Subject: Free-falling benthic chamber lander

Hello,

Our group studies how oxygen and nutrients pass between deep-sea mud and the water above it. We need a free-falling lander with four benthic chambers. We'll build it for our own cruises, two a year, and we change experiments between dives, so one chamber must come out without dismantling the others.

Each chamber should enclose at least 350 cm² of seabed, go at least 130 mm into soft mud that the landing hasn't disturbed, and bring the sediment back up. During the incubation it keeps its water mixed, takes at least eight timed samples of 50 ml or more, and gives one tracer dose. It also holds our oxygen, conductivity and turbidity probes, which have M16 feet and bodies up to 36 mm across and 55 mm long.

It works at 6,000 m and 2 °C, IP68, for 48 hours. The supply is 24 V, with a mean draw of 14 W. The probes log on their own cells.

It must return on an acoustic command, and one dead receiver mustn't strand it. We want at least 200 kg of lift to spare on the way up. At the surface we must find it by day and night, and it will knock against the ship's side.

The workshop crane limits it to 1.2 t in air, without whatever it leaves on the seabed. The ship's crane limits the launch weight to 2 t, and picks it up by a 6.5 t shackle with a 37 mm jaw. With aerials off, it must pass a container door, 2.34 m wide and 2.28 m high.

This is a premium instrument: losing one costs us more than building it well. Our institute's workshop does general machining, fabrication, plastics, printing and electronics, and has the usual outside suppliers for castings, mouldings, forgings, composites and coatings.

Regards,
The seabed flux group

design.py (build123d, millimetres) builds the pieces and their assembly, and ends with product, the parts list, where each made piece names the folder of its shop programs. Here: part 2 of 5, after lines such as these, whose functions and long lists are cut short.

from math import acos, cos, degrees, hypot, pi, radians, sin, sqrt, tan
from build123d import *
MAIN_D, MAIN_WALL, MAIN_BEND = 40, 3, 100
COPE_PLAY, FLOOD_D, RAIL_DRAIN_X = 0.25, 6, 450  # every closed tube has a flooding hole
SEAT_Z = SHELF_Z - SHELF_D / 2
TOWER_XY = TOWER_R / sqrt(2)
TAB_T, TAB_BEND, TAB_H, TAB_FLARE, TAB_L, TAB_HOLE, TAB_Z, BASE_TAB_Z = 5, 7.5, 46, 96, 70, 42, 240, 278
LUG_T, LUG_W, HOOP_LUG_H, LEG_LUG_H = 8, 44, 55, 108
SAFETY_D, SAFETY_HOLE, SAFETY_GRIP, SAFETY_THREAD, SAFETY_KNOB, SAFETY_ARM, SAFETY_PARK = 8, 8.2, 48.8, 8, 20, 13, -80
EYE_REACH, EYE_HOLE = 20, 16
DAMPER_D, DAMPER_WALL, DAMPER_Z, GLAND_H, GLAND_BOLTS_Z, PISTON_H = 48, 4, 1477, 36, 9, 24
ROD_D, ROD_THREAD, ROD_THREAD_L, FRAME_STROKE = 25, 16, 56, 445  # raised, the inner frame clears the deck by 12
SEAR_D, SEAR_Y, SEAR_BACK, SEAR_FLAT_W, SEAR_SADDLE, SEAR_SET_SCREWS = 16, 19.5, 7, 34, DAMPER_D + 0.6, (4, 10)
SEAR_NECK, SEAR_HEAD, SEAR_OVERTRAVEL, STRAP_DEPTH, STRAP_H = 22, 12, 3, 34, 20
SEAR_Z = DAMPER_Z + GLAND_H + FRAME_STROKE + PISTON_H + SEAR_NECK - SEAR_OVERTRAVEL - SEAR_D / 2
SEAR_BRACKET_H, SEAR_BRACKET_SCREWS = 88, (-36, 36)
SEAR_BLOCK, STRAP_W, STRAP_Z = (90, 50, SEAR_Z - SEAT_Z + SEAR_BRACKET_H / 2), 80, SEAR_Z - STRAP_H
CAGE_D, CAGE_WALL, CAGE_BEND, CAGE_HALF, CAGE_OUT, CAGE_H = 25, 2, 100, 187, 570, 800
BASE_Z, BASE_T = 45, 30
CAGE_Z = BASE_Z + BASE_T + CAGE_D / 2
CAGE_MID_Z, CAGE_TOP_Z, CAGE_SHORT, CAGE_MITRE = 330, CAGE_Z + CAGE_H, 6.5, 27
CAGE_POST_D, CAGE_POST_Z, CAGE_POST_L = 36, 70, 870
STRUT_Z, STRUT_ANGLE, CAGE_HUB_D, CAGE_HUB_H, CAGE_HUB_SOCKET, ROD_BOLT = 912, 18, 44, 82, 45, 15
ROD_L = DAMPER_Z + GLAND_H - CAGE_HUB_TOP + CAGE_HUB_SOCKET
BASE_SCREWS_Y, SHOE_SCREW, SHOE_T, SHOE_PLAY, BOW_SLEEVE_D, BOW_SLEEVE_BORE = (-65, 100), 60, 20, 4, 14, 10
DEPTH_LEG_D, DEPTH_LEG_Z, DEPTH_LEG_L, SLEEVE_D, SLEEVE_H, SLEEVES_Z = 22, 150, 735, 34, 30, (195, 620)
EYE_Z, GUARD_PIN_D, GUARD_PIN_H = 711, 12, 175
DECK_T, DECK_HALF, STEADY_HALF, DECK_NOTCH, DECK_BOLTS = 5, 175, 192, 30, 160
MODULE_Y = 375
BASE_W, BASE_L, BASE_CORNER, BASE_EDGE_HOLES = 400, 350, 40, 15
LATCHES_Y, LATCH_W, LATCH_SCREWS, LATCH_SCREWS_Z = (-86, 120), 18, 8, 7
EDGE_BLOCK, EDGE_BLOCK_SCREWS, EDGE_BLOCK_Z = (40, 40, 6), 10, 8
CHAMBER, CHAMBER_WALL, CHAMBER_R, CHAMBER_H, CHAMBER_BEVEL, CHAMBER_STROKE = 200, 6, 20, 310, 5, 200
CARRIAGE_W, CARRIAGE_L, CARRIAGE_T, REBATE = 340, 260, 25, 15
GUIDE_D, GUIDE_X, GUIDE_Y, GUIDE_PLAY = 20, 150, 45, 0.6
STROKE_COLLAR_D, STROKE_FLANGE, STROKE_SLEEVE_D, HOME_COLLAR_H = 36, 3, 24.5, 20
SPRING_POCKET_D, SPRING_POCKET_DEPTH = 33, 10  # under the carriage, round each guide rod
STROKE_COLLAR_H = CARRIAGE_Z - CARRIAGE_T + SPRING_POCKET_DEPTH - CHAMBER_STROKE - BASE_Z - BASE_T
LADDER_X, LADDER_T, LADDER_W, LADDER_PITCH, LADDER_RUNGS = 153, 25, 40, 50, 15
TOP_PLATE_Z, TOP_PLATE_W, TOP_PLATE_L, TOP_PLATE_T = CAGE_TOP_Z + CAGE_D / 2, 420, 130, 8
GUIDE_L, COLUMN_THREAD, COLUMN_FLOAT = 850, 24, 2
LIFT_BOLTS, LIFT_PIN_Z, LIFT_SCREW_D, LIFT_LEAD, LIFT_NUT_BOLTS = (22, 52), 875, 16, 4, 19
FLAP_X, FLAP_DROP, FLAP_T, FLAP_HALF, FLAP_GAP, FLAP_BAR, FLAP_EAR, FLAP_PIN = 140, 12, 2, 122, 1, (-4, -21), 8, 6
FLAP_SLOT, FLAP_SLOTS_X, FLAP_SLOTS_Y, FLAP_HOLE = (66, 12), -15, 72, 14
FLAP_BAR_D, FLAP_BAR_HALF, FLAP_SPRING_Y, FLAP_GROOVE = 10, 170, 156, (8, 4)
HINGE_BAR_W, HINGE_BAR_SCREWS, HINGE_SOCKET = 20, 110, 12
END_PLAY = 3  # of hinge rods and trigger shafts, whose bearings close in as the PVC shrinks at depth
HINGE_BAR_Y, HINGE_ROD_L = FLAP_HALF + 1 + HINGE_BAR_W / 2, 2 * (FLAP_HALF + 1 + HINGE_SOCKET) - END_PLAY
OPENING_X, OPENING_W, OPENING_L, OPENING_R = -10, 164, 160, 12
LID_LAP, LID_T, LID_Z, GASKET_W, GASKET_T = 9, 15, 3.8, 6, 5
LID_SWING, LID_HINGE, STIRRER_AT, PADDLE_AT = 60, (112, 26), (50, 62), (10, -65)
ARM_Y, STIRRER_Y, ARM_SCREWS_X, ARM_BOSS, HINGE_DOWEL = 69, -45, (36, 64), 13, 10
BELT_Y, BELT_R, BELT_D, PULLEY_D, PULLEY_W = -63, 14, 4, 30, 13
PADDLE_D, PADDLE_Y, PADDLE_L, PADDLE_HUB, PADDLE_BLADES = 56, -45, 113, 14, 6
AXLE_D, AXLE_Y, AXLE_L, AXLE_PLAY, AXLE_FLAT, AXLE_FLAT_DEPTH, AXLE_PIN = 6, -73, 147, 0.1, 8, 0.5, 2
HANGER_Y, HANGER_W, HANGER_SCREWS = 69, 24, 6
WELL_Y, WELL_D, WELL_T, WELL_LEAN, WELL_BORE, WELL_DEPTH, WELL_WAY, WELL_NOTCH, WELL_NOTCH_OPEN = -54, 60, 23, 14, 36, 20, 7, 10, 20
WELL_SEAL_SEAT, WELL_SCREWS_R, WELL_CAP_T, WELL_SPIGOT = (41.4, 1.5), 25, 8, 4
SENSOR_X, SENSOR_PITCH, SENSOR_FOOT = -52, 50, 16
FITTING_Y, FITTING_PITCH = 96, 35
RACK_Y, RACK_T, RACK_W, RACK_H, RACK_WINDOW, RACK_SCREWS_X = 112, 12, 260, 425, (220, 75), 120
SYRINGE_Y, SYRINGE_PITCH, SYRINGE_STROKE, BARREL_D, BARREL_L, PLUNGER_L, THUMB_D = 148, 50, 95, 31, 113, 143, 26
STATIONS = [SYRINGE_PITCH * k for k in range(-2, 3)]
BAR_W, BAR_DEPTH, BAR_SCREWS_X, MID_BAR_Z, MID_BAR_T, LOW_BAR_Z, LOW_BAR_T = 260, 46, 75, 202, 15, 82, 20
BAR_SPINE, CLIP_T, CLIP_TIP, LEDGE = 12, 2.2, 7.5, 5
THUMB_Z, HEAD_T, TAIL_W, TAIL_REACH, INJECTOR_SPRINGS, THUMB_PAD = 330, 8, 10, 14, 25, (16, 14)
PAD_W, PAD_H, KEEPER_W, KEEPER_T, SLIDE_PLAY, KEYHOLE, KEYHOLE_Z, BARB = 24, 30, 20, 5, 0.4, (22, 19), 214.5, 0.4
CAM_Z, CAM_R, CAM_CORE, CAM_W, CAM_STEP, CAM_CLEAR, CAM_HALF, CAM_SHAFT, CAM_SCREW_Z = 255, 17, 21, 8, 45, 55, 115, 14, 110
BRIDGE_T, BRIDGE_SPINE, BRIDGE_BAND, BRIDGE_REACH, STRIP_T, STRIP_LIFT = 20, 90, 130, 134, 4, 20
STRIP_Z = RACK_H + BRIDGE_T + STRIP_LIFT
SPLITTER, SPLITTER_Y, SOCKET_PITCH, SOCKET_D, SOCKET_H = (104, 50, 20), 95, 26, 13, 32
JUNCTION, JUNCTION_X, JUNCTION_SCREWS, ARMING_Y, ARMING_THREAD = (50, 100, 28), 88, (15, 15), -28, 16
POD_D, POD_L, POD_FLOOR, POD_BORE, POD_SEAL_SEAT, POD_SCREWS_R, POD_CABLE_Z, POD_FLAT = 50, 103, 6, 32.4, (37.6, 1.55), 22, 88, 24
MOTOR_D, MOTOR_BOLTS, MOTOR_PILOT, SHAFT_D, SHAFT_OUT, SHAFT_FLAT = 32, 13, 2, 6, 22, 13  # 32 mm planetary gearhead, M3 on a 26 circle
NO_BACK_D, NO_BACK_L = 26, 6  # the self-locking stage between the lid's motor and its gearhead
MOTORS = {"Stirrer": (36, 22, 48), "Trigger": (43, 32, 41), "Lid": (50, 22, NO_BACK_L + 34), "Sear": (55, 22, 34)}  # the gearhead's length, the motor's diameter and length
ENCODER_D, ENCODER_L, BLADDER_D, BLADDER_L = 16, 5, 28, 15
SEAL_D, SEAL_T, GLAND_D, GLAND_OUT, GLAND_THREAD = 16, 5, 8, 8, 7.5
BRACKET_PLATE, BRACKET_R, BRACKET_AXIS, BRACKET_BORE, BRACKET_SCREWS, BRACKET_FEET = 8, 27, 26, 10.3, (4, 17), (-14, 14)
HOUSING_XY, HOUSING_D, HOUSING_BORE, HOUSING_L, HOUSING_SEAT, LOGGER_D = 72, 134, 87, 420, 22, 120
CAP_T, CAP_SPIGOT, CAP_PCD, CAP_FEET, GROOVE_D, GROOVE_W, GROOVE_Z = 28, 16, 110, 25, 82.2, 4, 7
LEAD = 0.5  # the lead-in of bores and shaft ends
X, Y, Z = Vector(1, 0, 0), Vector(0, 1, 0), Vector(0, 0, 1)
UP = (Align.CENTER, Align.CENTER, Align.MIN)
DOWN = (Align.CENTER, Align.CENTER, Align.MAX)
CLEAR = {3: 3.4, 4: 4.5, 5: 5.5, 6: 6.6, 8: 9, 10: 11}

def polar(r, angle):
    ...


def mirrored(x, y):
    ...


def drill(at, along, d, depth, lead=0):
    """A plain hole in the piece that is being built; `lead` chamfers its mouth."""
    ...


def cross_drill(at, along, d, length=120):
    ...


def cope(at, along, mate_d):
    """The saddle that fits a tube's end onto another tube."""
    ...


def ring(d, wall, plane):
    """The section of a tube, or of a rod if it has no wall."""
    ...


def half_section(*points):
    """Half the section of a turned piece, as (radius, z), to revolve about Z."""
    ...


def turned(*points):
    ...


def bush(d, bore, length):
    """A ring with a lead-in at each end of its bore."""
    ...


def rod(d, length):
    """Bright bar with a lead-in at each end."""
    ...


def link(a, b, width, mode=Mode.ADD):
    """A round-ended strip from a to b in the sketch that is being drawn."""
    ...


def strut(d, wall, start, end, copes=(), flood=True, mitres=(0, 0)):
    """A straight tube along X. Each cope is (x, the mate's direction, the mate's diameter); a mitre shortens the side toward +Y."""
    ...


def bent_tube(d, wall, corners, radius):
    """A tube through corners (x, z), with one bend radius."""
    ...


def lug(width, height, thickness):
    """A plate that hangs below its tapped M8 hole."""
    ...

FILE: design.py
def make_damper_rod():
    r, t = ROD_D / 2, ROD_THREAD / 2
    with BuildPart() as rod:
        revolve(half_section((0, -ROD_L), (r - 1, -ROD_L), (r, 1 - ROD_L), (r, 0), (t - 1.5, 0), (t - 1.5, 4), (t, 4), (t, ROD_THREAD_L - 1.5), (t - 1.5, ROD_THREAD_L), (0, ROD_THREAD_L)), Axis.Z)
        cross_drill((0, 0, CAGE_HUB_SOCKET - ROD_BOLT - ROD_L), (1, 0, 0), CLEAR[10])
        cross_drill((0, 0, GLAND_BOLTS_Z - GLAND_H - FRAME_STROKE + SEAR_OVERTRAVEL), (0, 1, 0), SAFETY_D + 1)
    return rod.part


STRAP_SCREWS_X = (-32, 32)
SEAR_SCREWS = [(x, 41) for x in STRAP_SCREWS_X]
SEAR_BRACKET_X = SEAR_BLOCK[0] / 2


def make_sear_block():
    with BuildPart() as block:
        with BuildSketch():
            Rectangle(*SEAR_BLOCK[:2], align=(Align.CENTER, Align.MIN))
            Circle(SEAR_SADDLE / 2, mode=Mode.SUBTRACT)
        extrude(amount=SEAR_BLOCK[2])
        drill((SEAR_BLOCK[0] / 2, SEAR_Y, SEAR_Z - SEAT_Z), (-1, 0, 0), SEAR_D + 0.25, SEAR_BLOCK[0], LEAD)
        for at in SEAR_SCREWS:
            drill((*at, 0), (0, 0, 1), 4, 23)
        for x in STRAP_SCREWS_X:
            drill((x, 0, STRAP_Z - SEAT_Z), (0, 1, 0), CLEAR[6], SEAR_BLOCK[1])
        for z in SEAR_BRACKET_SCREWS:
            drill((SEAR_BRACKET_X, SEAR_Y, SEAR_Z - SEAT_Z + z), (-1, 0, 0), 4, 21)
    return block.part


def make_sear_strap():
    """Holds the block to the damper tube against the sear's sideways thrust."""
    with BuildPart() as strap:
        with BuildSketch():
            Rectangle(STRAP_W, STRAP_DEPTH, align=(Align.CENTER, Align.MAX))
            Circle(SEAR_SADDLE / 2, mode=Mode.SUBTRACT)
        extrude(amount=STRAP_H / 2, both=True)
        for x in STRAP_SCREWS_X:
            drill((x, 0, 0), (0, -1, 0), 6, 25)
    return strap.part


SEAR_HALF = SEAR_BRACKET_X - 1


def make_sear():
    """A half-round shaft along Z. Its axis lies under the nut's rim, so that it turns without lifting the frame; its flat lets the nut pass."""
    with BuildPart() as sear:
        with Locations((0, 0, -SEAR_HALF)):
            add(rod(SEAR_D, 2 * SEAR_HALF))
        with Locations((SEAR_D / 2 - SEAR_BACK, 0, 0)):
            Box(SEAR_D, 2 * SEAR_D, SEAR_FLAT_W, align=(Align.MAX, Align.CENTER, Align.CENTER), mode=Mode.SUBTRACT)
        drill((0, 0, SEAR_HALF), (0, 0, -1), SHAFT_D, 18, LEAD)
        for z in SEAR_SET_SCREWS:
            drill((0, 0, SEAR_HALF - z), (1, 0, 0), 4, SEAR_D)
    return sear.part


# ======== Inner frame

BOW_REACH = CAGE_OUT - CAGE_HALF
BOW_PATH = [(0, 0), (BOW_REACH, 0), (BOW_REACH, CAGE_H), (0, CAGE_H)]
BOW_BOLTS = [(MODULE_Y - y - CAGE_HALF, 0, 0) for y in BASE_SCREWS_Y] + [(SHOE_SCREW, 0, CAGE_H)]
STRUT_L = CAGE_HALF * sqrt(2) / cos(radians(STRUT_ANGLE))


def make_cage_post():
    return strut(CAGE_POST_D, CAGE_WALL, 0, CAGE_POST_L, flood=False)


def make_cage_rung():
    return strut(CAGE_D, CAGE_WALL, -CAGE_HALF, CAGE_HALF, [(x, (0, 0, 1), CAGE_POST_D) for x in (-CAGE_HALF, CAGE_HALF)])


def make_cage_bow():
    """It floods and drains through both runs, past its sleeves."""
    with BuildPart() as bow:
        add(bent_tube(CAGE_D, CAGE_WALL, BOW_PATH, CAGE_BEND))
        for z in (0, CAGE_H):
            cope((0, 0, z), (0, 0, 1), CAGE_POST_D)
            cross_drill((BOW_REACH / 2, 0, z), (0, 1, 0), FLOOD_D)
        for at in BOW_BOLTS:
            cross_drill(at, (0, 0, 1), BOW_SLEEVE_D + 0.25)
    return bow.part


def make_bow_sleeve():
    """Welded through a bow, so that a bolt clamps solid metal."""
    return bush(BOW_SLEEVE_D, BOW_SLEEVE_BORE, CAGE_D)


def make_cage_side_rail():
    return strut(CAGE_D, CAGE_WALL, 0, BOW_REACH - CAGE_SHORT, [(0, (0, 0, 1), CAGE_POST_D), (BOW_REACH, (0, 0, 1), CAGE_D)], mitres=(0, CAGE_MITRE))


def make_cage_cross_rail():
    return strut(CAGE_D, CAGE_WALL, CAGE_SHORT - CAGE_HALF, CAGE_HALF - CAGE_SHORT, [(x, (0, 0, 1), CAGE_D) for x in (-CAGE_HALF, CAGE_HALF)], mitres=(CAGE_MITRE, CAGE_MITRE))


def make_guard_pin():
    return strut(GUARD_PIN_D, 0, 0, GUARD_PIN_H, [(0, (0, 0, 1), CAGE_D)])


def make_cage_strut():
    plumb = (sin(radians(STRUT_ANGLE)), 0, cos(radians(STRUT_ANGLE)))
    return strut(CAGE_D, CAGE_WALL, 0, STRUT_L, [(0, plumb, CAGE_POST_D), (STRUT_L, plumb, CAGE_HUB_D)])


def make_cage_hub():
    r, bore = CAGE_HUB_D / 2, ROD_D / 2 + 0.15
    with BuildPart() as hub:
        revolve(half_section((0, -CAGE_HUB_H), (r, -CAGE_HUB_H), (r, 0), (bore + 1, 0), (bore, -1), (bore, -CAGE_HUB_SOCKET), (0, -CAGE_HUB_SOCKET)), Axis.Z)
        cross_drill((0, 0, -ROD_BOLT), (1, 0, 0), CLEAR[10])
    return hub.part


def make_tie_eye():
    with BuildPart() as eye:
        with BuildSketch():
            Circle(15)
            Rectangle(EYE_REACH, 24, align=(Align.MAX, Align.CENTER))
            Circle(EYE_HOLE / 2, mode=Mode.SUBTRACT)
        extrude(amount=TAB_T)
    return eye.part


def make_leg_sleeve():
    with BuildPart() as sleeve:
        add(bush(SLEEVE_D, DEPTH_LEG_D + 0.5, SLEEVE_H))
        drill((0, 0, SLEEVE_H / 2), (0, -1, 0), 6, SLEEVE_D)
    return sleeve.part


def make_depth_leg():
    """Let down and clamped in its sleeves, it props the inner frame on deck or on a hard bottom."""
    return strut(DEPTH_LEG_D, CAGE_WALL, 0, DEPTH_LEG_L, flood=False)


def make_guide_shoe():
    """Lies under two bows round a cage post (the origin), and rides on a tower leg."""
    leg = TOWER_XY - CAGE_HALF
    with BuildPart() as shoe:
        with BuildSketch() as outline:
            Polygon((-12, 42), (42, -12), (82, -12), (82, 30), (30, 82), (-12, 82), align=None)
            fillet(outline.vertices(), 4)
            with Locations((leg, leg)):
                Circle(MAIN_D / 2 + SHOE_PLAY, mode=Mode.SUBTRACT)
        extrude(amount=SHOE_T)
        with Locations((SHOE_SCREW, 0), (0, SHOE_SCREW)):
            Hole(4)
    return shoe.part


HOUSINGS = list(zip(("Battery", "Controller", "Battery", "Logger"), mirrored(HOUSING_XY, HOUSING_XY)))


def make_deck_lug():
    return lug(40, 55, LUG_T)


def make_housing_deck():
    """Comes up from below with the four housings, which stand on the diagonals to leave the inner syringes free."""
    with BuildPart() as plate:
        with BuildSketch() as outline:
            Rectangle(2 * DECK_HALF, 2 * DECK_HALF)
            chamfer(outline.vertices(), 2 * DECK_NOTCH)
            Circle(DECK_NOTCH, mode=Mode.SUBTRACT)
            with Locations(*[(x, y + foot) for _, (x, y) in HOUSINGS for foot in (-CAP_FEET, CAP_FEET)], *[polar(DECK_BOLTS, 90 * k) for k in range(4)]):
                Circle(CLEAR[8] / 2, mode=Mode.SUBTRACT)
        extrude(amount=DECK_T)
    return plate.part


def make_housing_steady():
    with BuildPart() as plate:
        with BuildSketch() as outline:
            Rectangle(2 * STEADY_HALF, 2 * STEADY_HALF)
            chamfer(outline.vertices(), 2 * DECK_NOTCH)
            for kind, at in HOUSINGS:
                with Locations(at):
                    Circle((LOGGER_D if kind == "Logger" else HOUSING_D) / 2 + 1.5, mode=Mode.SUBTRACT)
        extrude(amount=DECK_T)
    return plate.part


# ======== Module base

COLUMN_SCREWS = mirrored(GUIDE_X, GUIDE_Y) + [(LADDER_X, 0), (-LADDER_X, 0)]
CHAMBER_OUT = CHAMBER + 2 * CHAMBER_WALL


def make_base_plate():
    with BuildPart() as plate:
        with BuildSketch() as outline:
            Rectangle(BASE_W, BASE_L)
            chamfer(outline.vertices(), BASE_CORNER)
            RectangleRounded(CHAMBER_OUT + 3, CHAMBER_OUT + 3, CHAMBER_R + CHAMBER_WALL, mode=Mode.SUBTRACT)
        extrude(amount=BASE_T)
        for at in COLUMN_SCREWS:
            drill((*at, 0), (0, 0, 1), CLEAR[8], BASE_T)
            drill((*at, 0), (0, 0, 1), 17, BASE_T / 2)
        with Locations(*[(x, y) for x in (-CAGE_HALF, CAGE_HALF) for y in BASE_SCREWS_Y]):
            Hole(4)
        with Locations(*mirrored(HINGE_BAR_SCREWS, HINGE_BAR_Y)):
            Hole(3)
        for way in (-1, 1):
            drill((way * EDGE_BLOCK_SCREWS, -BASE_L / 2, EDGE_BLOCK_Z), Y, 4, 14)
            for y in (-BASE_EDGE_HOLES, BASE_EDGE_HOLES):
                drill((way * BASE_W / 2, y, BASE_T / 2), -way * X, 5, 10)
            for y in [middle + dy for middle in LATCHES_Y for dy in (-LATCH_SCREWS, LATCH_SCREWS)]:
                drill((way * BASE_W / 2, y, LATCH_SCREWS_Z), -way * X, 4, 14)
    return plate.part


def make_edge_block():
    """Hangs from the base plate's outer edge, and fends knocks off the flap spring."""
    with BuildPart() as block:
        with BuildSketch():
            with Locations((0, -EDGE_BLOCK_Z)):
                RectangleRounded(*EDGE_BLOCK[:2], 3)
        extrude(amount=EDGE_BLOCK[2])
        with GridLocations(2 * EDGE_BLOCK_SCREWS, 0, 2, 1):
            Hole(CLEAR[4] / 2)
    return block.part

def make_toggle_latch():
    """Drawn shut on the base plate's edge, which lies at x = 0, with its hook over the bow and its locking wire through the lever."""
    bow = (CAGE_HALF - BASE_W / 2, CAGE_Z - BASE_Z)
    with BuildPart() as latch:
        with BuildSketch(Plane.XZ):
            with BuildLine():
                CenterArc(bow, CAGE_D / 2 + 1, 0, 50)
            trace(line_width=2)
            Polygon((0, 22), (8, 20), (16, 13), (17, 15), (11, 24), (11, 44), (6, 48), (0, 44), align=None)
        extrude(amount=LATCH_W / 2, both=True)
        Box(2, 2 * LATCH_SCREWS + 10, BASE_T - 2, align=(Align.MIN, Align.CENTER, Align.MIN))
        with Locations((7, 0, 38)):
            Cylinder(1.25, 56, rotation=(90, 0, 0))
        for y in (-LATCH_SCREWS, LATCH_SCREWS):
            drill((0, y, LATCH_SCREWS_Z), X, CLEAR[4], 2)
    return latch.part


def make_guide_rod():
    """Rods and ladders are screwed to the base plate only. They slide in the top plate, as the PVC shrinks by 0.5% at depth."""
    with BuildPart() as guide:
        add(rod(GUIDE_D, GUIDE_L))
        drill((0, 0, 0), (0, 0, 1), 8, COLUMN_THREAD)
    return guide.part


def make_stroke_collar():
    """Stands on the base plate round a guide rod. Its flange seats the lift spring, and its sleeve ends the chamber's way down."""
    bore, r, sleeve = GUIDE_D / 2 + 0.15, STROKE_COLLAR_D / 2, STROKE_SLEEVE_D / 2
    return turned((bore + LEAD, 0), (r, 0), (r, STROKE_FLANGE), (sleeve, STROKE_FLANGE), (sleeve, STROKE_COLLAR_H), (bore, STROKE_COLLAR_H), (bore, LEAD))


def make_home_collar():
    """Set on a guide rod so that the bridge meets it just as the flaps shut. The lift homes against it at a third of its current."""
    with BuildPart() as collar:
        add(bush(STROKE_COLLAR_D, GUIDE_D + 0.2, HOME_COLLAR_H))
        drill((0, 0, HOME_COLLAR_H / 2), (1, 0, 0), 6, STROKE_COLLAR_D)
    return collar.part


def make_ladder():
    with BuildPart() as ladder:
        with BuildSketch():
            Rectangle(GUIDE_L, LADDER_W)
            with GridLocations(LADDER_PITCH, 0, LADDER_RUNGS, 1):
                RectangleRounded(20, 20, 5.5, mode=Mode.SUBTRACT)
        extrude(amount=LADDER_T)
        drill((-GUIDE_L / 2, 0, LADDER_T / 2), (1, 0, 0), 8, COLUMN_THREAD)
    return ladder.part


def make_top_plate():
    with BuildPart() as plate:
        with BuildSketch():
            RectangleRounded(TOP_PLATE_W, TOP_PLATE_L, 5)
            Circle(14, mode=Mode.SUBTRACT)
            with Locations(*mirrored(GUIDE_X, GUIDE_Y)):
                SlotCenterToCenter(2 * COLUMN_FLOAT, GUIDE_D + GUIDE_PLAY, mode=Mode.SUBTRACT)
            with GridLocations(2 * LADDER_X, 0, 2, 1):
                RectangleRounded(LADDER_T + 2 * COLUMN_FLOAT, LADDER_W + 2 * COLUMN_FLOAT, COLUMN_FLOAT, mode=Mode.SUBTRACT)
            with Locations(*mirrored(*LIFT_BOLTS), *[(JUNCTION_X + x, y) for x, y in mirrored(*JUNCTION_SCREWS)[:2]]):
                Circle(3, mode=Mode.SUBTRACT)
        extrude(amount=TOP_PLATE_T)
    return plate.part


def flap_flange():
    """The side of a flap, with its hinge at the origin and its face FLAP_DROP above."""
    tip, boss = FLAP_GAP - FLAP_X, FLAP_BAR_D / 2 + 5
    with BuildSketch() as side:
        Polygon((tip, FLAP_DROP), (tip, 0), Vector(FLAP_BAR) + polar(boss, 255), Vector(FLAP_BAR) + polar(boss, -5), polar(FLAP_EAR, -5), (0, 0), (0, FLAP_DROP), align=None)
        for at, r, bore in (((0, 0), FLAP_EAR, FLAP_PIN), (FLAP_BAR, boss, FLAP_BAR_D)):
            with Locations(at):
                Circle(r)
                Circle(bore / 2 + 0.15, mode=Mode.SUBTRACT)
    return side.sketch


def flap_vents():
    """They lie outside the chamber's wall, and let water past as the flap swings."""
    with BuildSketch() as vents:
        with Locations((FLAP_SLOTS_X, 0)):
            Circle(FLAP_HOLE / 2)
            with GridLocations(0, 2 * FLAP_SLOTS_Y, 1, 2):
                RectangleRounded(FLAP_SLOT[1], FLAP_SLOT[0], 3)
    return vents.sketch


def make_flap():
    """Two springs hold it shut with 8 N m, against 6.5 from a core of 14 kg in air. The chamber opens both flaps with 600 N at most."""
    with BuildPart() as flap:
        with BuildSketch(Plane.YZ):
            with BuildLine():
                y, z = FLAP_HALF - FLAP_T / 2, FLAP_DROP - FLAP_T / 2
                FilletPolyline((-y, -BASE_Z), (-y, z), (y, z), (y, -BASE_Z), radius=1.5 * FLAP_T)
            trace(line_width=FLAP_T)
        extrude(amount=FLAP_X, both=True)
        extrude(Plane.XZ * flap_flange(), FLAP_HALF + 1, both=True, mode=Mode.INTERSECT)
        extrude(flap_vents(), FLAP_DROP, dir=Z, mode=Mode.SUBTRACT)
    return flap.part


def make_flap_bar():
    """The springs hook into its grooves, outside flaps and hinge bars."""
    r, (root, wide) = FLAP_BAR_D / 2, FLAP_GROOVE
    end = [(r, FLAP_SPRING_Y - wide / 2), (root / 2, FLAP_SPRING_Y - wide / 2), (root / 2, FLAP_SPRING_Y + wide / 2), (r, FLAP_SPRING_Y + wide / 2), (r, FLAP_BAR_HALF - LEAD), (r - LEAD, FLAP_BAR_HALF), (0, FLAP_BAR_HALF)]
    return turned(*[(x, -z) for x, z in end[::-1]], *end)


def make_hinge_rod():
    return rod(FLAP_PIN, HINGE_ROD_L)


def make_hinge_bar():
    """Its round ends clear the swinging flap bars."""
    with BuildPart() as bar:
        with BuildSketch(Plane.XZ) as outline:
            Rectangle(2 * (FLAP_X + FLAP_DROP), 2 * FLAP_DROP, align=(Align.CENTER, Align.MAX))
            fillet(outline.vertices().group_by(Axis.Y)[0], FLAP_DROP)
        extrude(amount=HINGE_BAR_W / 2, both=True)
        for way in (-1, 1):
            drill((way * FLAP_X, -HINGE_BAR_W / 2, -FLAP_DROP), (0, 1, 0), FLAP_PIN + 0.1, HINGE_SOCKET, LEAD)
            drill((way * HINGE_BAR_SCREWS, 0, 0), (0, 0, -1), CLEAR[6], 2 * FLAP_DROP)
    return bar.part


FLAP_SPRING_L = 216  # free, inside its hooks
FLAP_HOOK = (FLAP_BAR_D + FLAP_GROOVE[0]) / 2  # each hook reaches so far round its bar, beyond both lengths below
# (wire, outside diameter, coils, free length, fitted length)
FLAP_SPRING = (3.5, 24, 51, FLAP_SPRING_L - 2 * FLAP_HOOK, 2 * (FLAP_X + FLAP_BAR[0]) - FLAP_BAR_D)  # 190 N shut, 335 N open
SYRINGE_SPRING = (1.6, 18, 34, 75, STRIP_Z - THUMB_Z - HEAD_T)  # 56 N cocked, 20 N fired; a plunger drags with 15 N at most
INJECTOR_SPRING = (1.2, 14, 44, 72, SYRINGE_SPRING[4])  # the pair: 59 N cocked, 22 N fired
LIFT_SPRING = (1.7, 28.8, 26, 290, STROKE_COLLAR_H + CHAMBER_STROKE - STROKE_FLANGE)  # four press the carriage up with 10 to 123 N


def coil(sizes):
    """The room that a spring fills as it is fitted."""
    wire, outside, *_, fitted = sizes
    with BuildPart() as spring:
        extrude(ring(outside, wire, Plane.XY), fitted)
    return spring.part


def make_flap_spring():
    return coil(FLAP_SPRING)


def make_syringe_spring():
    return coil(SYRINGE_SPRING)


def make_injector_spring():
    return coil(INJECTOR_SPRING)


def make_lift_spring():
    return coil(LIFT_SPRING)


def make_lift_motor():
    with BuildPart() as case:
        Box(70, 124, 8, align=UP)
        with BuildSketch(Plane.YZ):
            link((0, 42), (0, 88), 80)
        extrude(amount=35, both=True)
        with BuildSketch(Plane.XY.offset(72)):
            Polygon((-30, 0), (-30, 46), (-45, 55), (-118, 55), (-130, 45), (-130, 0), align=None)
        revolve(axis=Axis((0, 0, 72), (1, 0, 0)))
        drill((0, 0, 0), (0, 0, 1), 24.1, 30)
        for at in mirrored(*LIFT_BOLTS):
            drill((*at, 0), (0, 0, 1), CLEAR[6], 8)
    return case.part


def make_lift_shaft():
    """Its socket takes the lift screw's end; the cross pin lies at the origin."""
    top = TOP_PLATE_Z + TOP_PLATE_T + 29.9 - LIFT_PIN_Z
    with BuildPart() as shaft:
        revolve(half_section((5, -15), (12, -15), (12, top), (0, top), (0, 15), (5, 15)), Axis.Z)
        cross_drill((0, 0, 0), (0, 1, 0), 4)
    return shaft.part


def make_lift_screw():
    with BuildPart() as screw:
        revolve(half_section((0, -275), (LIFT_SCREW_D / 2, -275), (LIFT_SCREW_D / 2, -15), (5, -15), (5, 14), (0, 14)), Axis.Z)
        cross_drill((0, 0, 0), (0, 1, 0), 4)
    return screw.part


def make_lift_nut():
    with BuildPart() as nut:
        revolve(half_section((8.05, 0), (25, 0), (25, 10), (13, 10), (13, 30), (8.05, 30)), Axis.Z)
        with Locations((LIFT_NUT_BOLTS, 0), (-LIFT_NUT_BOLTS, 0)):
            Hole(CLEAR[6] / 2)
    return nut.part


# ======== Carriage, lid and stirrer

LID_BRACKETS_Y = (BRACKET_PLATE + 1 - ARM_Y, ARM_Y - 1)
INLET = (-1.5 * FITTING_PITCH, FITTING_Y)
FITTINGS = [(FITTING_PITCH * k, y) for y in (-FITTING_Y, FITTING_Y) for k in range(-2, 3)] + [INLET]
RACK_SCREWS = mirrored(RACK_SCREWS_X, RACK_Y + RACK_T / 2)
LID_TOP = LID_Z + LID_T
BELT_SLOPE = (STIRRER_AT[0] - PADDLE_AT[0]) / (STIRRER_AT[1] - PADDLE_AT[1])
ARM_SCREWS = [(x, y) for x in ARM_SCREWS_X for y in (-ARM_Y - BRACKET_PLATE / 2, ARM_Y + BRACKET_PLATE / 2)]
STIRRER_SCREWS = [(STIRRER_AT[0] + x, STIRRER_Y - BRACKET_PLATE / 2) for x in BRACKET_FEET]
HANGER_SCREWS_AT = [(PADDLE_AT[0] + x, y) for x, y in mirrored(HANGER_SCREWS, HANGER_Y + BRACKET_PLATE / 2)]
PADDLE_DROP = LID_Z - PADDLE_AT[1]
WELL_SCREWS = [polar(WELL_SCREWS_R, 90 - WELL_LEAN + 120 * k) for k in range(3)]
WELL_NOTCH_AT = Vector(ARM_SCREWS[0][0] - PADDLE_AT[0], 0, WELL_Y - ARM_SCREWS[0][1])


def make_chamber():
    """Encloses 400 cm2; its lower edge is bevelled to cut into the sediment."""
    r = CHAMBER_R + CHAMBER_WALL
    with BuildPart() as chamber:
        with BuildSketch():
            RectangleRounded(CHAMBER_OUT - 2 * CHAMBER_BEVEL, CHAMBER_OUT - 2 * CHAMBER_BEVEL, r - CHAMBER_BEVEL)
        with BuildSketch(Plane.XY.offset(CHAMBER_BEVEL)):
            RectangleRounded(CHAMBER_OUT, CHAMBER_OUT, r)
        with BuildSketch(Plane.XY.offset(CHAMBER_H)):
            RectangleRounded(CHAMBER_OUT, CHAMBER_OUT, r)
        loft(ruled=True)
        with BuildSketch():
            RectangleRounded(CHAMBER, CHAMBER, CHAMBER_R)
        extrude(amount=CHAMBER_H, mode=Mode.SUBTRACT)
    return chamber.part


def guide_bores(underside, thickness):
    for at in mirrored(GUIDE_X, GUIDE_Y):
        drill((*at, underside), (0, 0, 1), GUIDE_D + GUIDE_PLAY, thickness, 2 * LEAD)


def ladder_notches():
    with Locations((LADDER_X + 10, 0), (-LADDER_X - 10, 0)):
        RectangleRounded(LADDER_T + 26, LADDER_W + 6, 5.5, mode=Mode.SUBTRACT)


def make_carriage():
    """The floors of its four pockets seat the lift springs, and meet the stroke collars at the end of the way down."""
    with BuildPart() as carriage:
        with BuildSketch() as outline:
            Rectangle(CARRIAGE_W, CARRIAGE_L)
            chamfer(outline.vertices(), 30)
            ladder_notches()
            with Locations((OPENING_X, 0)):
                RectangleRounded(OPENING_W, OPENING_L, OPENING_R, mode=Mode.SUBTRACT)
        extrude(amount=-CARRIAGE_T)
        for at in mirrored(GUIDE_X, GUIDE_Y):
            drill((*at, -CARRIAGE_T), (0, 0, 1), SPRING_POCKET_D, SPRING_POCKET_DEPTH, 2 * LEAD)
        guide_bores(SPRING_POCKET_DEPTH - CARRIAGE_T, CARRIAGE_T - SPRING_POCKET_DEPTH)
        with BuildSketch(Plane.XY.offset(-CARRIAGE_T)):
            RectangleRounded(CHAMBER_OUT + 0.6, CHAMBER_OUT + 0.6, CHAMBER_R + CHAMBER_WALL + 0.3)
        extrude(amount=REBATE, mode=Mode.SUBTRACT)
        with Locations(*FITTINGS):
            Hole(2.5)
        with Locations(*RACK_SCREWS):
            Hole(CLEAR[6] / 2)
        for at in [(LID_HINGE[0] + x, y - BRACKET_PLATE / 2, -CARRIAGE_T) for x in BRACKET_SCREWS for y in LID_BRACKETS_Y]:
            drill(at, (0, 0, 1), CLEAR[4], CARRIAGE_T)
            drill(at, (0, 0, 1), 8, 10)
    return carriage.part


def belt_runs(z):
    """Where the belt's two runs cross the height z, as (x, y)."""
    return [(PADDLE_AT[0] + BELT_SLOPE * (z - PADDLE_AT[1]) + way * BELT_R * hypot(1, BELT_SLOPE), BELT_Y) for way in (-1, 1)]


def make_lid():
    with BuildPart() as lid:
        with BuildSketch():
            with Locations((OPENING_X, 0)):
                RectangleRounded(OPENING_W + 2 * LID_LAP, OPENING_L + 2 * LID_LAP, OPENING_R + LID_LAP)
            with Locations(*belt_runs(LID_Z + LID_T / 2)):
                SlotOverall(13, 6.4, mode=Mode.SUBTRACT)
        extrude(amount=LID_T)
        for k in (-1, 0, 1):
            drill((SENSOR_X, SENSOR_PITCH * k, 0), (0, 0, 1), SENSOR_FOOT + 0.25, LID_T, LEAD)
        with Locations(*ARM_SCREWS, *STIRRER_SCREWS, *HANGER_SCREWS_AT):
            Hole(CLEAR[4] / 2)
    return lid.part


def make_lid_gasket():
    """A flooded hollow D, hanging from z = 0. About 10 N squeeze it by 24%, and the lid presses with 30. Its hollow is left out"""
    with BuildPart() as gasket:
        with BuildSketch(mode=Mode.PRIVATE) as middle:
            RectangleRounded(OPENING_W + LID_LAP, OPENING_L + LID_LAP, OPENING_R + LID_LAP / 2)
        path, half = middle.sketch.wire(), GASKET_W / 2
        with BuildSketch(Plane(path @ 0.01, x_dir=(0, 0, -1), z_dir=path % 0.01)) as section:
            with BuildLine():
                crown = ThreePointArc((GASKET_T - half, half), (GASKET_T, 0), (GASKET_T - half, -half))
                Polyline(crown @ 1, (0, -half), (0, half), crown @ 0)
            make_face()
        sweep(section.sketch, path)
    return gasket.part


def make_belt_well():
    """Shuts the lid's two slots off from the chamber: the belt and its lower pulley run inside it, in outside water.
    The paddle's axle lies along Z, and the lid toward +Y. The notch in its back lets a driver reach a screw of the drive arm."""
    with BuildPart() as well:
        with BuildSketch():
            link((0, 0), polar(2 * PADDLE_DROP, 90 - WELL_LEAN), WELL_D)
            split(bisect_by=Plane.XZ.offset(-PADDLE_DROP))
        extrude(amount=WELL_T)
        drill((0, 0, 0), Z, WELL_BORE, WELL_DEPTH)
        drill((0, 0, 0), Z, *WELL_SEAL_SEAT)
        down = Vector(-BELT_SLOPE, -1).normalized()
        for x, y in belt_runs(LID_Z):
            mouth = Vector(x - PADDLE_AT[0], PADDLE_DROP, WELL_Y - y) - down * WELL_WAY / 2
            drill(mouth, down, WELL_WAY, -mouth.dot(down))
        with Locations(WELL_NOTCH_AT):
            Box(WELL_NOTCH, 2 * PADDLE_DROP, WELL_NOTCH, mode=Mode.SUBTRACT)
            Box(2 * WELL_NOTCH, 2 * WELL_NOTCH_OPEN, WELL_NOTCH, align=(Align.MIN, Align.CENTER, Align.CENTER), mode=Mode.SUBTRACT)
        for at in WELL_SCREWS:
            drill((*at, 0), Z, 3, 11)
        for x, y in HANGER_SCREWS_AT[2:]:
            drill((x - PADDLE_AT[0], PADDLE_DROP, WELL_Y - y), -Y, 4, 14)
    return well.part


def make_well_cap():
    """Shuts the belt well on an O-ring, with its spigot toward +Z. It bears the paddle's axle, and holds its lip seal."""
    r, spigot, bore, seat = WELL_D / 2, WELL_BORE / 2 - 0.05, (AXLE_D + AXLE_PLAY) / 2, SEAL_D / 2
    with BuildPart() as cap:
        revolve(half_section((seat + LEAD, -WELL_CAP_T), (r, -WELL_CAP_T), (r, 0), (spigot, 0), (spigot, WELL_SPIGOT - LEAD), (spigot - LEAD, WELL_SPIGOT),
                             (bore, WELL_SPIGOT), (bore, SEAL_T - WELL_CAP_T), (seat, SEAL_T - WELL_CAP_T), (seat, LEAD - WELL_CAP_T)), Axis.Z)
        with Locations(*[Plane((*at, -WELL_CAP_T), z_dir=-Z) for at in WELL_SCREWS]):
            CounterSinkHole(CLEAR[3] / 2, 3.5, counter_sink_angle=90)
    return cap.part


def make_well_seal():
    with BuildPart() as seal:
        Torus(WELL_BORE / 2 + 1, 1)
    return seal.part


def lid_arm(driven):
    """Drawn as it stands on the lid, with the carriage's top at y = 0."""
    left, right = ARM_SCREWS_X[0] - 8, ARM_SCREWS_X[1] + 14
    with BuildPart() as arm:
        with BuildSketch():
            Polygon((left, LID_TOP), (right, LID_TOP), (LID_HINGE[0], LID_TOP), (LID_HINGE[0], LID_HINGE[1] + 9), (right, LID_TOP + 24), (left, LID_TOP + 24), align=None)
            with Locations(LID_HINGE):
                Circle(ARM_BOSS)
        extrude(amount=BRACKET_PLATE)
        for x in ARM_SCREWS_X:
            drill((x, LID_TOP, BRACKET_PLATE / 2), (0, 1, 0), 4, 14)
        drill((*LID_HINGE, 0), (0, 0, 1), SHAFT_D if driven else HINGE_DOWEL, BRACKET_PLATE, LEAD)
        if driven:
            drill((*LID_HINGE, BRACKET_PLATE / 2), (1, 0, 0), 4, ARM_BOSS + 1)
    return arm.part


def make_drive_arm():
    return lid_arm(True)


def make_idle_arm():
    return lid_arm(False)


def make_paddle_hanger():
    with BuildPart() as hanger:
        with BuildSketch():
            Circle(HANGER_W / 2)
            Rectangle(HANGER_W, PADDLE_DROP, align=(Align.CENTER, Align.MIN))
        extrude(amount=BRACKET_PLATE)
        drill((0, 0, BRACKET_PLATE), (0, 0, -1), AXLE_D + AXLE_PLAY, 6, LEAD)
        for x in (-HANGER_SCREWS, HANGER_SCREWS):
            drill((x, PADDLE_DROP, BRACKET_PLATE / 2), (0, -1, 0), 4, 14)
    return hanger.part


def make_paddle_axle():
    """Turns with the wheel, which is pinned to it at the origin. Its flat takes the pulley's set screw."""
    with BuildPart() as axle:
        with Locations((0, 0, AXLE_Y)):
            add(rod(AXLE_D, AXLE_L))
            with Locations((AXLE_D / 2 - AXLE_FLAT_DEPTH, 0, 0)):
                Box(AXLE_D, AXLE_D, AXLE_FLAT, align=(Align.MIN, Align.CENTER, Align.MIN), mode=Mode.SUBTRACT)
        cross_drill((0, 0, 0), Y, AXLE_PIN)
    return axle.part


def grooved_rim(low, high, z):
    """Half the section of a pulley from low to high, with a groove at z for the round belt."""
    with BuildSketch(Plane.XZ) as section:
        with Locations((0, low)):
            Rectangle(PULLEY_D / 2, high - low, align=(Align.MIN, Align.MIN))
        link((BELT_R, z), (PULLEY_D, z), BELT_D, Mode.SUBTRACT)
    return section.sketch


def make_paddle_wheel():
    with BuildPart() as wheel:
        with BuildSketch(Plane.XY.offset(PADDLE_Y)):
            Circle(PADDLE_HUB / 2)
            with PolarLocations(PADDLE_D / 4, PADDLE_BLADES):
                Rectangle(PADDLE_D / 2, 2.5)
        extrude(amount=PADDLE_L)
        Hole(AXLE_D / 2 + 0.15)
        cross_drill((0, 0, 0), Y, AXLE_PIN)
    return wheel.part


PULLEY_SCREW_Z = PULLEY_W - 3.5
PULLEY_GROOVE_Z = 3.5


def make_motor_pulley():
    with BuildPart() as pulley:
        revolve(grooved_rim(0, PULLEY_W, PULLEY_GROOVE_Z), Axis.Z)
        drill((0, 0, PULLEY_W), (0, 0, -1), SHAFT_D, PULLEY_W, LEAD)
        drill((0, 0, PULLEY_SCREW_Z), (1, 0, 0), 4, PULLEY_D)
    return pulley.part


def make_stirrer_belt():
    span = hypot(STIRRER_AT[0] - PADDLE_AT[0], STIRRER_AT[1] - PADDLE_AT[1])
    with BuildPart() as belt:
        with BuildSketch(mode=Mode.PRIVATE) as loop:
            link((0, 0), (span, 0), 2 * BELT_R)
        path = loop.sketch.wire()
        sweep(ring(BELT_D, 0, Plane(path @ 0, z_dir=path % 0)), path)
    return belt.part


def sensor(d, length):
    """It hangs under the lid; its 16 mm foot passes up through it."""
    r = d / 2
    return turned((0, -length), (r - 4, -length), (r, 4 - length), (r, 0), (SENSOR_FOOT / 2, 0), (SENSOR_FOOT / 2, LID_T + 12), (0, LID_T + 12))


def make_oxygen_optode():
    return sensor(36, 55)


def make_conductivity_sensor():
    return sensor(36, 52)


def make_turbidity_sensor():
    return sensor(30, 55)


def make_sensor_plug():
    return turned((SENSOR_FOOT / 2, 0), (12, 0), (12, 45), (7, 52), (7, 70), (0, 70), (0, 14), (SENSOR_FOOT / 2, 14))


def make_tube_fitting():
    return turned((0.8, -8), (2.5, -8), (2.5, 0), (4, 0), (4, 9), (2, 11), (2, 16), (0.8, 16))


# ======== Syringe racks. They are drawn for the outer rack, whose syringes stand toward -Y.

RACK_FRONT = RACK_Y + RACK_T
TRIGGER_BRACKETS_X = (CAM_HALF + 1 + BRACKET_PLATE, -CAM_HALF - 1)
BAR_SCREWS = [(x, z) for x in (-BAR_SCREWS_X, BAR_SCREWS_X) for z in (LOW_BAR_Z + LOW_BAR_T / 2, MID_BAR_Z + MID_BAR_T / 2)]
TRIGGER_SCREWS = [(x - BRACKET_PLATE / 2, CAM_Z + z) for x in TRIGGER_BRACKETS_X for z in BRACKET_SCREWS]
BARREL_FLOOR = 3
INJECTOR_THUMB_Z = THUMB_Z - BARREL_L + BARREL_FLOOR + PLUNGER_L
SLOT_R = TAIL_W / 2 + 0.3


def make_rack_plate():
    """Its slots guide the syringe heads, and end their stroke. The heads enter by keyholes that the flange bar then bars."""
    with BuildPart() as plate:
        with BuildSketch():
            Rectangle(RACK_W, RACK_H, align=(Align.CENTER, Align.MIN))
            RectangleRounded(RACK_WINDOW[0], 2 * RACK_WINDOW[1], 12, mode=Mode.SUBTRACT)
            with Locations(*[(x, KEYHOLE_Z) for x in STATIONS]):
                RectangleRounded(2 * SLOT_R, THUMB_Z + HEAD_T - KEYHOLE_Z, 3.2, align=(Align.CENTER, Align.MIN), mode=Mode.SUBTRACT)
                RectangleRounded(*KEYHOLE, 3.2, mode=Mode.SUBTRACT)
        extrude(amount=RACK_T)
        with Locations(*BAR_SCREWS):
            Hole(CLEAR[6] / 2)
        with Locations(*TRIGGER_SCREWS):
            Hole(CLEAR[4] / 2)
        for x in (-RACK_SCREWS_X, RACK_SCREWS_X):
            drill((x, 0, RACK_T / 2), (0, 1, 0), 6, 20)
            drill((x, RACK_H, RACK_T / 2), (0, -1, 0), 6, 20)
    return plate.part


BAR_SEATS = [(x, RACK_FRONT - SYRINGE_Y) for x in STATIONS]
BARREL_SEAT = LOW_BAR_Z + LOW_BAR_T - MID_BAR_Z + BARREL_L


def open_seat(d, throat):
    """A round seat that opens toward -Y through a throat with a lead-in."""
    with BuildSketch() as seat:
        Circle(d / 2)
        side = [(throat / 2, 0), (throat / 2, -12), (throat / 2 + 3, -30)]
        Polygon(*side[::-1], *[(-x, y) for x, y in side], align=None)
    return seat.sketch


def barrel_clip():
    return open_seat(BARREL_D + 0.6, BARREL_D - 2 * BARB)


def ledge_opening():
    """Passes the Luer tip and its tube, and leaves a crescent for the barrel to stand on."""
    with BuildSketch() as opening:
        add(barrel_clip())
        with Locations((0, -LEDGE)):
            Circle(BARREL_D / 2 + 0.3, mode=Mode.INTERSECT)
    return opening.sketch


def make_barrel_bar():
    """Its back lies at y = 0. Each barrel stands on a ledge between two spring fingers, which take it from the front and let it go with 25 N."""
    seat = BARREL_D / 2 + 0.3
    with BuildPart() as bar:
        with BuildSketch() as outline:
            Rectangle(BAR_W, BAR_SPINE, align=(Align.CENTER, Align.MAX))
            with Locations(*BAR_SEATS):
                Circle(seat + CLIP_T)
            fillet([v for v in outline.vertices() if abs(v.Y + BAR_SPINE) < 0.01 and abs(v.X) < BAR_W / 2 - 1], 3.2)
            Rectangle(BAR_W, SYRINGE_Y - RACK_FRONT + CLIP_TIP, align=(Align.CENTER, Align.MAX), mode=Mode.INTERSECT)
            with Locations(*BAR_SEATS):
                add(ledge_opening(), mode=Mode.SUBTRACT)
        extrude(amount=LOW_BAR_T)
        with BuildSketch(Plane.XY.offset(LOW_BAR_T)):
            with Locations(*BAR_SEATS):
                add(barrel_clip())
        extrude(amount=-BARREL_SEAT, mode=Mode.SUBTRACT)
        for x in (-BAR_SCREWS_X, BAR_SCREWS_X):
            drill((x, 0, LOW_BAR_T / 2), -Y, 6, BAR_DEPTH)
    return bar.part


def make_flange_bar():
    with BuildPart() as bar:
        with BuildSketch():
            Rectangle(BAR_W, BAR_DEPTH, align=(Align.CENTER, Align.MAX))
            with Locations(*BAR_SEATS):
                add(open_seat(BARREL_D + 1, THUMB_D + 1), mode=Mode.SUBTRACT)
        extrude(amount=MID_BAR_T)
        for x in (-BAR_SCREWS_X, BAR_SCREWS_X):
            drill((x, 0, MID_BAR_T / 2), -Y, 6, 18)
    return bar.part


def make_syringe_barrel():
    """60 ml, with a 6% Luer tip; its flange's top is at the origin."""
    r, floor = BARREL_D / 2, BARREL_FLOOR - BARREL_L
    with BuildPart() as barrel:
        revolve(half_section((0.8, -BARREL_L - 14), (2, -BARREL_L - 14), (2.4, -BARREL_L), (r, -BARREL_L), (r, -2), (20, -2), (20, 0), (r - 1.5, 0), (r - 1.5, floor), (0.8, floor)), Axis.Z)
        Box(44, BARREL_D + 1, 3 * BARREL_L, mode=Mode.INTERSECT)
    return barrel.part


def make_syringe_plunger():
    """Its thumb disc's top is at the origin."""
    with BuildPart() as plunger:
        Cylinder(THUMB_D / 2, 2, align=DOWN)
        with Locations((0, 0, -10)):
            Box(25, 2, PLUNGER_L - 15, align=DOWN)
            Box(2, 25, PLUNGER_L - 15, align=DOWN)
        Cylinder(5, 12, align=DOWN)
        with Locations((0, 0, -PLUNGER_L)):
            Cylinder(BARREL_D / 2 - 1.55, 10, align=UP)
    return plunger.part


def clip(width, length, grip_w, neck):
    """A block with a T-slot, open toward -Y, whose lips carry a 2 mm disc or flange with its top at z = 0."""
    with BuildPart() as block:
        with Locations((0, 0, -5)):
            Box(width, length, 5 + HEAD_T, align=UP)
        with BuildSketch(Plane.XY.offset(-2)):
            link((0, 0), (0, -length), grip_w + 0.6)
            with Locations((0, length / 2 - 2)):
                Rectangle(width, length, align=(Align.CENTER, Align.MIN), mode=Mode.SUBTRACT)
        extrude(amount=2.5, mode=Mode.SUBTRACT)
        extrude(Plane.XY.offset(-5) * neck, 3, dir=(0, 0, 1), mode=Mode.SUBTRACT)
    return block.part


THUMB_CLIP, BARREL_CLIP = (THUMB_D + 4, THUMB_D + 5), (2 * INJECTOR_SPRINGS + 10, BARREL_D + 6)


def thumb_clip():
    """The thumb disc bows under the bead at its mouth."""
    with BuildPart() as block:
        add(clip(*THUMB_CLIP, THUMB_D, open_seat(14, 12)))
        with Locations((0, -THUMB_D / 2 - 1.2, 1 - BARB)):
            Cylinder(1, 8, rotation=(0, 90, 0))
    return block.part


def slider(holder, length, eyes):
    """The holder with a pad in front of the rack plate, a keeper behind it, a tail for the cam, and eyes for springs."""
    front, back = SYRINGE_Y - RACK_FRONT - SLIDE_PLAY, SYRINGE_Y - RACK_Y + SLIDE_PLAY
    forward = (Align.CENTER, Align.MIN, Align.MIN)
    with BuildPart() as head:
        add(holder)
        with Locations((0, length / 2 - 1, -HEAD_T)):
            Box(PAD_W, front - length / 2 + 1, HEAD_T + PAD_H, align=forward)
        with BuildSketch(Plane.XZ.offset(-front)):
            RectangleRounded(TAIL_W, 2 * HEAD_T, 3)
        extrude(amount=-SLIDE_PLAY - RACK_T - TAIL_REACH)
        with Locations((0, back, -HEAD_T)):
            Box(KEEPER_W, KEEPER_T, 2 * HEAD_T, align=forward)
        for x in eyes:
            with Locations((x, 0, HEAD_T)):
                Box(3, 7, 7, align=UP)
            cross_drill((x, 0, HEAD_T + 3), (1, 0, 0), 3, 4)
    return head.part


def make_plunger_head():
    return slider(thumb_clip(), THUMB_CLIP[1], [0])


def make_injector_collar():
    """Carries the injection syringe's barrel, which its springs draw up over a fixed plunger. Two thumbs cock it by its pads with 75 N."""
    with BuildPart() as collar:
        add(slider(clip(*BARREL_CLIP, 40, barrel_clip()), BARREL_CLIP[1], [-INJECTOR_SPRINGS, INJECTOR_SPRINGS]))
        with BuildSketch(Plane.XY.offset(1)):
            with Locations((0, 4 - BARREL_CLIP[1] / 2)):
                with GridLocations(2 * INJECTOR_SPRINGS, 0, 2, 1):
                    RectangleRounded(THUMB_PAD[0], THUMB_PAD[1] + 4, 4, align=(Align.CENTER, Align.MAX))
        extrude(amount=HEAD_T - 1)
        extrude(open_seat(THUMB_D + 2, THUMB_D + 1), HEAD_T, dir=(0, 0, 1), mode=Mode.SUBTRACT)
    return collar.part


def make_plunger_post():
    rise = STRIP_Z - INJECTOR_THUMB_Z
    with BuildPart() as post:
        add(thumb_clip())
        with Locations((0, 0, HEAD_T)):
            Cylinder(8, rise - HEAD_T, align=UP)
        drill((0, 0, rise), (0, 0, -1), 4.2, 20)
    return post.part


def make_trigger_shaft():
    """Runs in a plain bracket, and at its +Z end on the gearhead's shaft, which bears 150 N. Six cocked springs bend it by 0.4."""
    r, journal, shoulder, end = CAM_SHAFT / 2, BRACKET_BORE / 2 - 0.1, TRIGGER_BRACKETS_X[1] + END_PLAY, CAM_HALF + BRACKET_PLATE
    with BuildPart() as shaft:
        revolve(half_section((0, -end), (journal - LEAD, -end), (journal, LEAD - end), (journal, shoulder), (r, shoulder), (r, CAM_HALF - LEAD), (r - LEAD, CAM_HALF), (0, CAM_HALF)), Axis.Z)
        drill((0, 0, CAM_HALF), (0, 0, -1), SHAFT_D, SHAFT_OUT - BRACKET_PLATE + 1, LEAD)
        drill((0, 0, CAM_SCREW_Z), (1, 0, 0), 4, CAM_SHAFT)
    return shaft.part

def make_cam_sleeve():
    """Along Z, with the syringe heads toward +X. Each cam is one step longer than the next, so they let go in turn, the injector first."""
    with BuildPart() as sleeve:
        Cylinder(CAM_CORE / 2, 2 * CAM_HALF)
        for k, z in enumerate(STATIONS):
            with Locations((0, 0, z)):
                Cylinder(CAM_R, CAM_W, mode=Mode.SUBTRACT)
            with BuildSketch(Plane.XY.offset(z - CAM_W / 2)):
                with BuildLine():
                    rim = CenterArc((0, 0), CAM_R, CAM_CLEAR + CAM_STEP * k, 360 - 2 * CAM_CLEAR - CAM_STEP * k)
                    Polyline(rim @ 1, (0, 0), rim @ 0)
                make_face()
                Circle(CAM_CORE / 2 - 0.5)
            extrude(amount=CAM_W)
        Hole(CAM_SHAFT / 2 + 0.2)
        drill((0, 0, CAM_SCREW_Z), (1, 0, 0), 4.2, CAM_CORE)
    return sleeve.part


def make_spring_strip():
    """Stands on two spacers above the bridge. Each spring hooks through a hole and round the front edge."""
    with BuildPart() as strip:
        with BuildSketch() as outline:
            with Locations((0, -RACK_FRONT)):
                Rectangle(RACK_W + 10, SYRINGE_Y + 8 - RACK_FRONT, align=(Align.CENTER, Align.MAX))
            with Locations((-RACK_SCREWS_X, -RACK_FRONT), (RACK_SCREWS_X, -RACK_FRONT)):
                Rectangle(RACK_W + 10 - 2 * RACK_SCREWS_X, RACK_T + 4, align=(Align.CENTER, Align.MIN))
            fillet(outline.vertices(), 4)
            with Locations(*[(x, -SYRINGE_Y) for x in (*STATIONS, STATIONS[4] - INJECTOR_SPRINGS, STATIONS[4] + INJECTOR_SPRINGS)]):
                Circle(3, mode=Mode.SUBTRACT)
            with Locations(*[at for at in RACK_SCREWS if at[1] < 0]):
                Circle(CLEAR[6] / 2, mode=Mode.SUBTRACT)
        extrude(amount=STRIP_T)
    return strip.part


def make_strip_spacer():
    return turned((CLEAR[6] / 2, 0), (8, 0), (8, STRIP_LIFT), (CLEAR[6] / 2, STRIP_LIFT))


def make_bridge():
    """Ties the racks together, rides on the guide rods, and carries the lift nut."""
    with BuildPart() as bridge:
        with BuildSketch() as outline:
            Rectangle(CARRIAGE_W, BRIDGE_BAND)
            Rectangle(BRIDGE_SPINE, 2 * BRIDGE_REACH)
            with GridLocations(0, RACK_Y - 2 + BRIDGE_REACH, 1, 2):
                Rectangle(RACK_W + 10, BRIDGE_REACH - RACK_Y + 2)
            fillet(outline.vertices(), 6)
            ladder_notches()
        extrude(amount=BRIDGE_T)
        guide_bores(0, BRIDGE_T)
        Hole(LIFT_SCREW_D / 2 + 1)
        with Locations(*RACK_SCREWS):
            Hole(CLEAR[6] / 2)
        with Locations((LIFT_NUT_BOLTS, 0), (-LIFT_NUT_BOLTS, 0), (SOCKET_PITCH, SPLITTER_Y), (-SOCKET_PITCH, SPLITTER_Y)):
            Hole(3)
    return bridge.part


def make_cable_splitter():
    """Moulded onto its two trunks. Each motor and sensor has a keyed socket, drawn with its plug mated."""
    with BuildPart() as splitter:
        with BuildSketch():
            RectangleRounded(*SPLITTER[:2], 5)
        extrude(amount=SPLITTER[2])
        with GridLocations(2 * SOCKET_PITCH, 0, 2, 1):
            Hole(CLEAR[6] / 2)
        with Locations((0, 0, SPLITTER[2])):
            with GridLocations(SOCKET_PITCH, SOCKET_PITCH, 4, 2):
                Cylinder(SOCKET_D / 2, SOCKET_H - 10, align=UP)
                Cylinder(SOCKET_D / 2 - 2, SOCKET_H, align=UP)
    return splitter.part


def make_power_junction():
    """Moulded onto the battery, controller and sear leads, with the socket of the arming plug."""
    with BuildPart() as junction:
        with BuildSketch():
            RectangleRounded(*JUNCTION[:2], 5)
        extrude(amount=JUNCTION[2])
        with Locations(*mirrored(*JUNCTION_SCREWS)[:2]):
            Hole(CLEAR[6] / 2)
        with Locations((0, ARMING_Y, JUNCTION[2])):
            Cylinder(ARMING_THREAD / 2, 12, align=UP)
    return junction.part


def make_arming_plug():
    r = ARMING_THREAD / 2
    return turned((r, 0), (13, 0), (13, 30), (9, 36), (9, 52), (14, 56), (14, 62), (0, 62), (0, 14), (r, 14))


# ======== Motor pod. Its bracket's face is at z = 0, its shaft points to -Z, and its cable leaves toward +X.

POD_SCREWS = [polar(POD_SCREWS_R, 120 * k) for k in range(3)]
POD_PROFILE = [(POD_SEAL_SEAT[0] / 2, 0), (POD_D / 2, 0), (POD_D / 2, POD_L - 1), (POD_D / 2 - 1, POD_L), (0, POD_L), (0, POD_L - POD_FLOOR), (POD_BORE / 2, POD_L - POD_FLOOR),
               (POD_BORE / 2, POD_SEAL_SEAT[1]), (POD_SEAL_SEAT[0] / 2, POD_SEAL_SEAT[1])]


def make_pod_housing():
    """A cup over the motor, sealed to the bracket by an O-ring. The cable enters behind the motor, beside its encoder and terminals.
    It is pumped empty and filled with oil through the port in its floor, which the bladder then shuts."""
    with BuildPart() as housing:
        revolve(half_section(*POD_PROFILE), Axis.Z)
        with Locations((POD_FLAT, 0, POD_CABLE_Z - GLAND_D)):
            Box(POD_D, POD_D, POD_L, align=(Align.MIN, Align.CENTER, Align.MIN), mode=Mode.SUBTRACT)
        drill((0, 0, POD_CABLE_Z), X, GLAND_D, POD_D)
        drill((0, 0, POD_L), -Z, GLAND_D, POD_FLOOR)
        for at in POD_SCREWS:
            drill((*at, 0), Z, 3, 11)
    return housing.part


def make_pod_seal():
    with BuildPart() as seal:
        Torus(POD_SEAL_SEAT[0] / 2 - 1.3, 1)
    return seal.part


def make_oil_bladder():
    """Gives up 6 ml; the pod's 40 ml of oil shrink by 2.2 at 6000 m and 2 C. It is drawn full."""
    r = BLADDER_D / 2
    with BuildPart() as bladder:
        extrude(hexagon(13), 3)
        revolve(half_section((0, -POD_FLOOR), (GLAND_D / 2, -POD_FLOOR), (GLAND_D / 2, 3), (r - 3, 3), (r, 6), (r, BLADDER_L - 3), (r - 3, BLADDER_L), (0, BLADDER_L)), Axis.Z)
        drill((0, 0, -POD_FLOOR), Z, 3, POD_FLOOR + 3)
    return bladder.part


def make_cable_gland():
    with BuildPart() as gland:
        extrude(hexagon(10), GLAND_OUT)
        Cylinder(GLAND_D / 2, GLAND_THREAD, align=DOWN)
        Hole(2.6)
    return gland.part


def make_shaft_seal():
    return turned((SHAFT_D / 2, 0), (SEAL_D / 2, 0), (SEAL_D / 2, SEAL_T), (SHAFT_D / 2, SEAL_T))


def make_gearmotor(kind):
    gearhead, motor_d, motor_l = MOTORS[kind]
    with BuildPart() as case:
        Cylinder(SEAL_D / 2 - 0.02, MOTOR_PILOT, align=DOWN)
        for d, length in ((MOTOR_D, gearhead), (motor_d, gearhead + motor_l), (ENCODER_D, gearhead + motor_l + ENCODER_L)):
            Cylinder(d / 2, length, align=UP)
        if kind == "Lid":
            Cylinder(NO_BACK_D / 2, gearhead + NO_BACK_L, align=UP)
        drill((0, 0, -MOTOR_PILOT), Z, SHAFT_D + 0.06, MOTOR_PILOT + 12)
        for x in (-MOTOR_BOLTS, MOTOR_BOLTS):
            drill((x, 0, 0), Z, 3, 6)
    return case.part


def make_motor_shaft():
    with BuildPart() as shaft:
        with Locations((0, 0, -SHAFT_OUT)):
            Cylinder(SHAFT_D / 2 - 0.01, SHAFT_OUT + 11.95, align=UP)
            with Locations((SHAFT_D / 2 - 0.5, 0, 0)):
                Box(SHAFT_D, SHAFT_D, SHAFT_FLAT + 0.5, align=(Align.MIN, Align.CENTER, Align.MIN), mode=Mode.SUBTRACT)
    return shaft.part


def bracket_plate(height, feet):
    """Stands `height` below the shaft's axis, with tapped holes in its foot."""
    with BuildPart() as plate:
        with BuildSketch():
            Circle(BRACKET_R)
            split(bisect_by=Plane.ZX)
            Rectangle(2 * BRACKET_R, height, align=(Align.CENTER, Align.MAX))
        extrude(amount=BRACKET_PLATE)
        for x in feet:
            drill((x, -height, BRACKET_PLATE / 2), Y, 4, 17)
    return plate.part


def motor_bracket(plate, cable_side):
    """The pod's front wall: the gearhead is screwed straight to its face z = 0, and its bore takes the pilot and the shaft seal."""
    with BuildPart() as bracket:
        add(plate)
        drill((0, 0, BRACKET_PLATE), -Z, SEAL_D, BRACKET_PLATE, LEAD)
        with Locations(*[(cable_side * x, y, BRACKET_PLATE) for x, y in (*POD_SCREWS, (MOTOR_BOLTS, 0), (-MOTOR_BOLTS, 0))]):
            CounterSinkHole(CLEAR[3] / 2, 3.5, counter_sink_angle=90)
    return bracket.part


def make_motor_bracket():
    return motor_bracket(bracket_plate(BRACKET_AXIS, BRACKET_SCREWS), 1)


def make_stirrer_bracket():
    return motor_bracket(bracket_plate(STIRRER_AT[1] - LID_TOP, BRACKET_FEET), -1)


def make_pod_bracket():
    """The plain bearing that stands opposite a pod."""
    with BuildPart() as bracket:
        add(bracket_plate(BRACKET_AXIS, BRACKET_SCREWS))
        drill((0, 0, BRACKET_PLATE), -Z, BRACKET_BORE, BRACKET_PLATE, LEAD)
    return bracket.part


def make_sear_bracket():
    """Screwed flat to the sear block, above and below the sear, so that the pod stays in line with the bore as the acetal shrinks at depth."""
    with BuildPart() as plate:
        with BuildSketch():
            SlotOverall(SEAR_BRACKET_H, 2 * BRACKET_R, rotation=90)
            with Locations(*[(0, y) for y in SEAR_BRACKET_SCREWS]):
                Circle(CLEAR[4] / 2, mode=Mode.SUBTRACT)
        extrude(amount=BRACKET_PLATE)
    return motor_bracket(plate.part, -1)
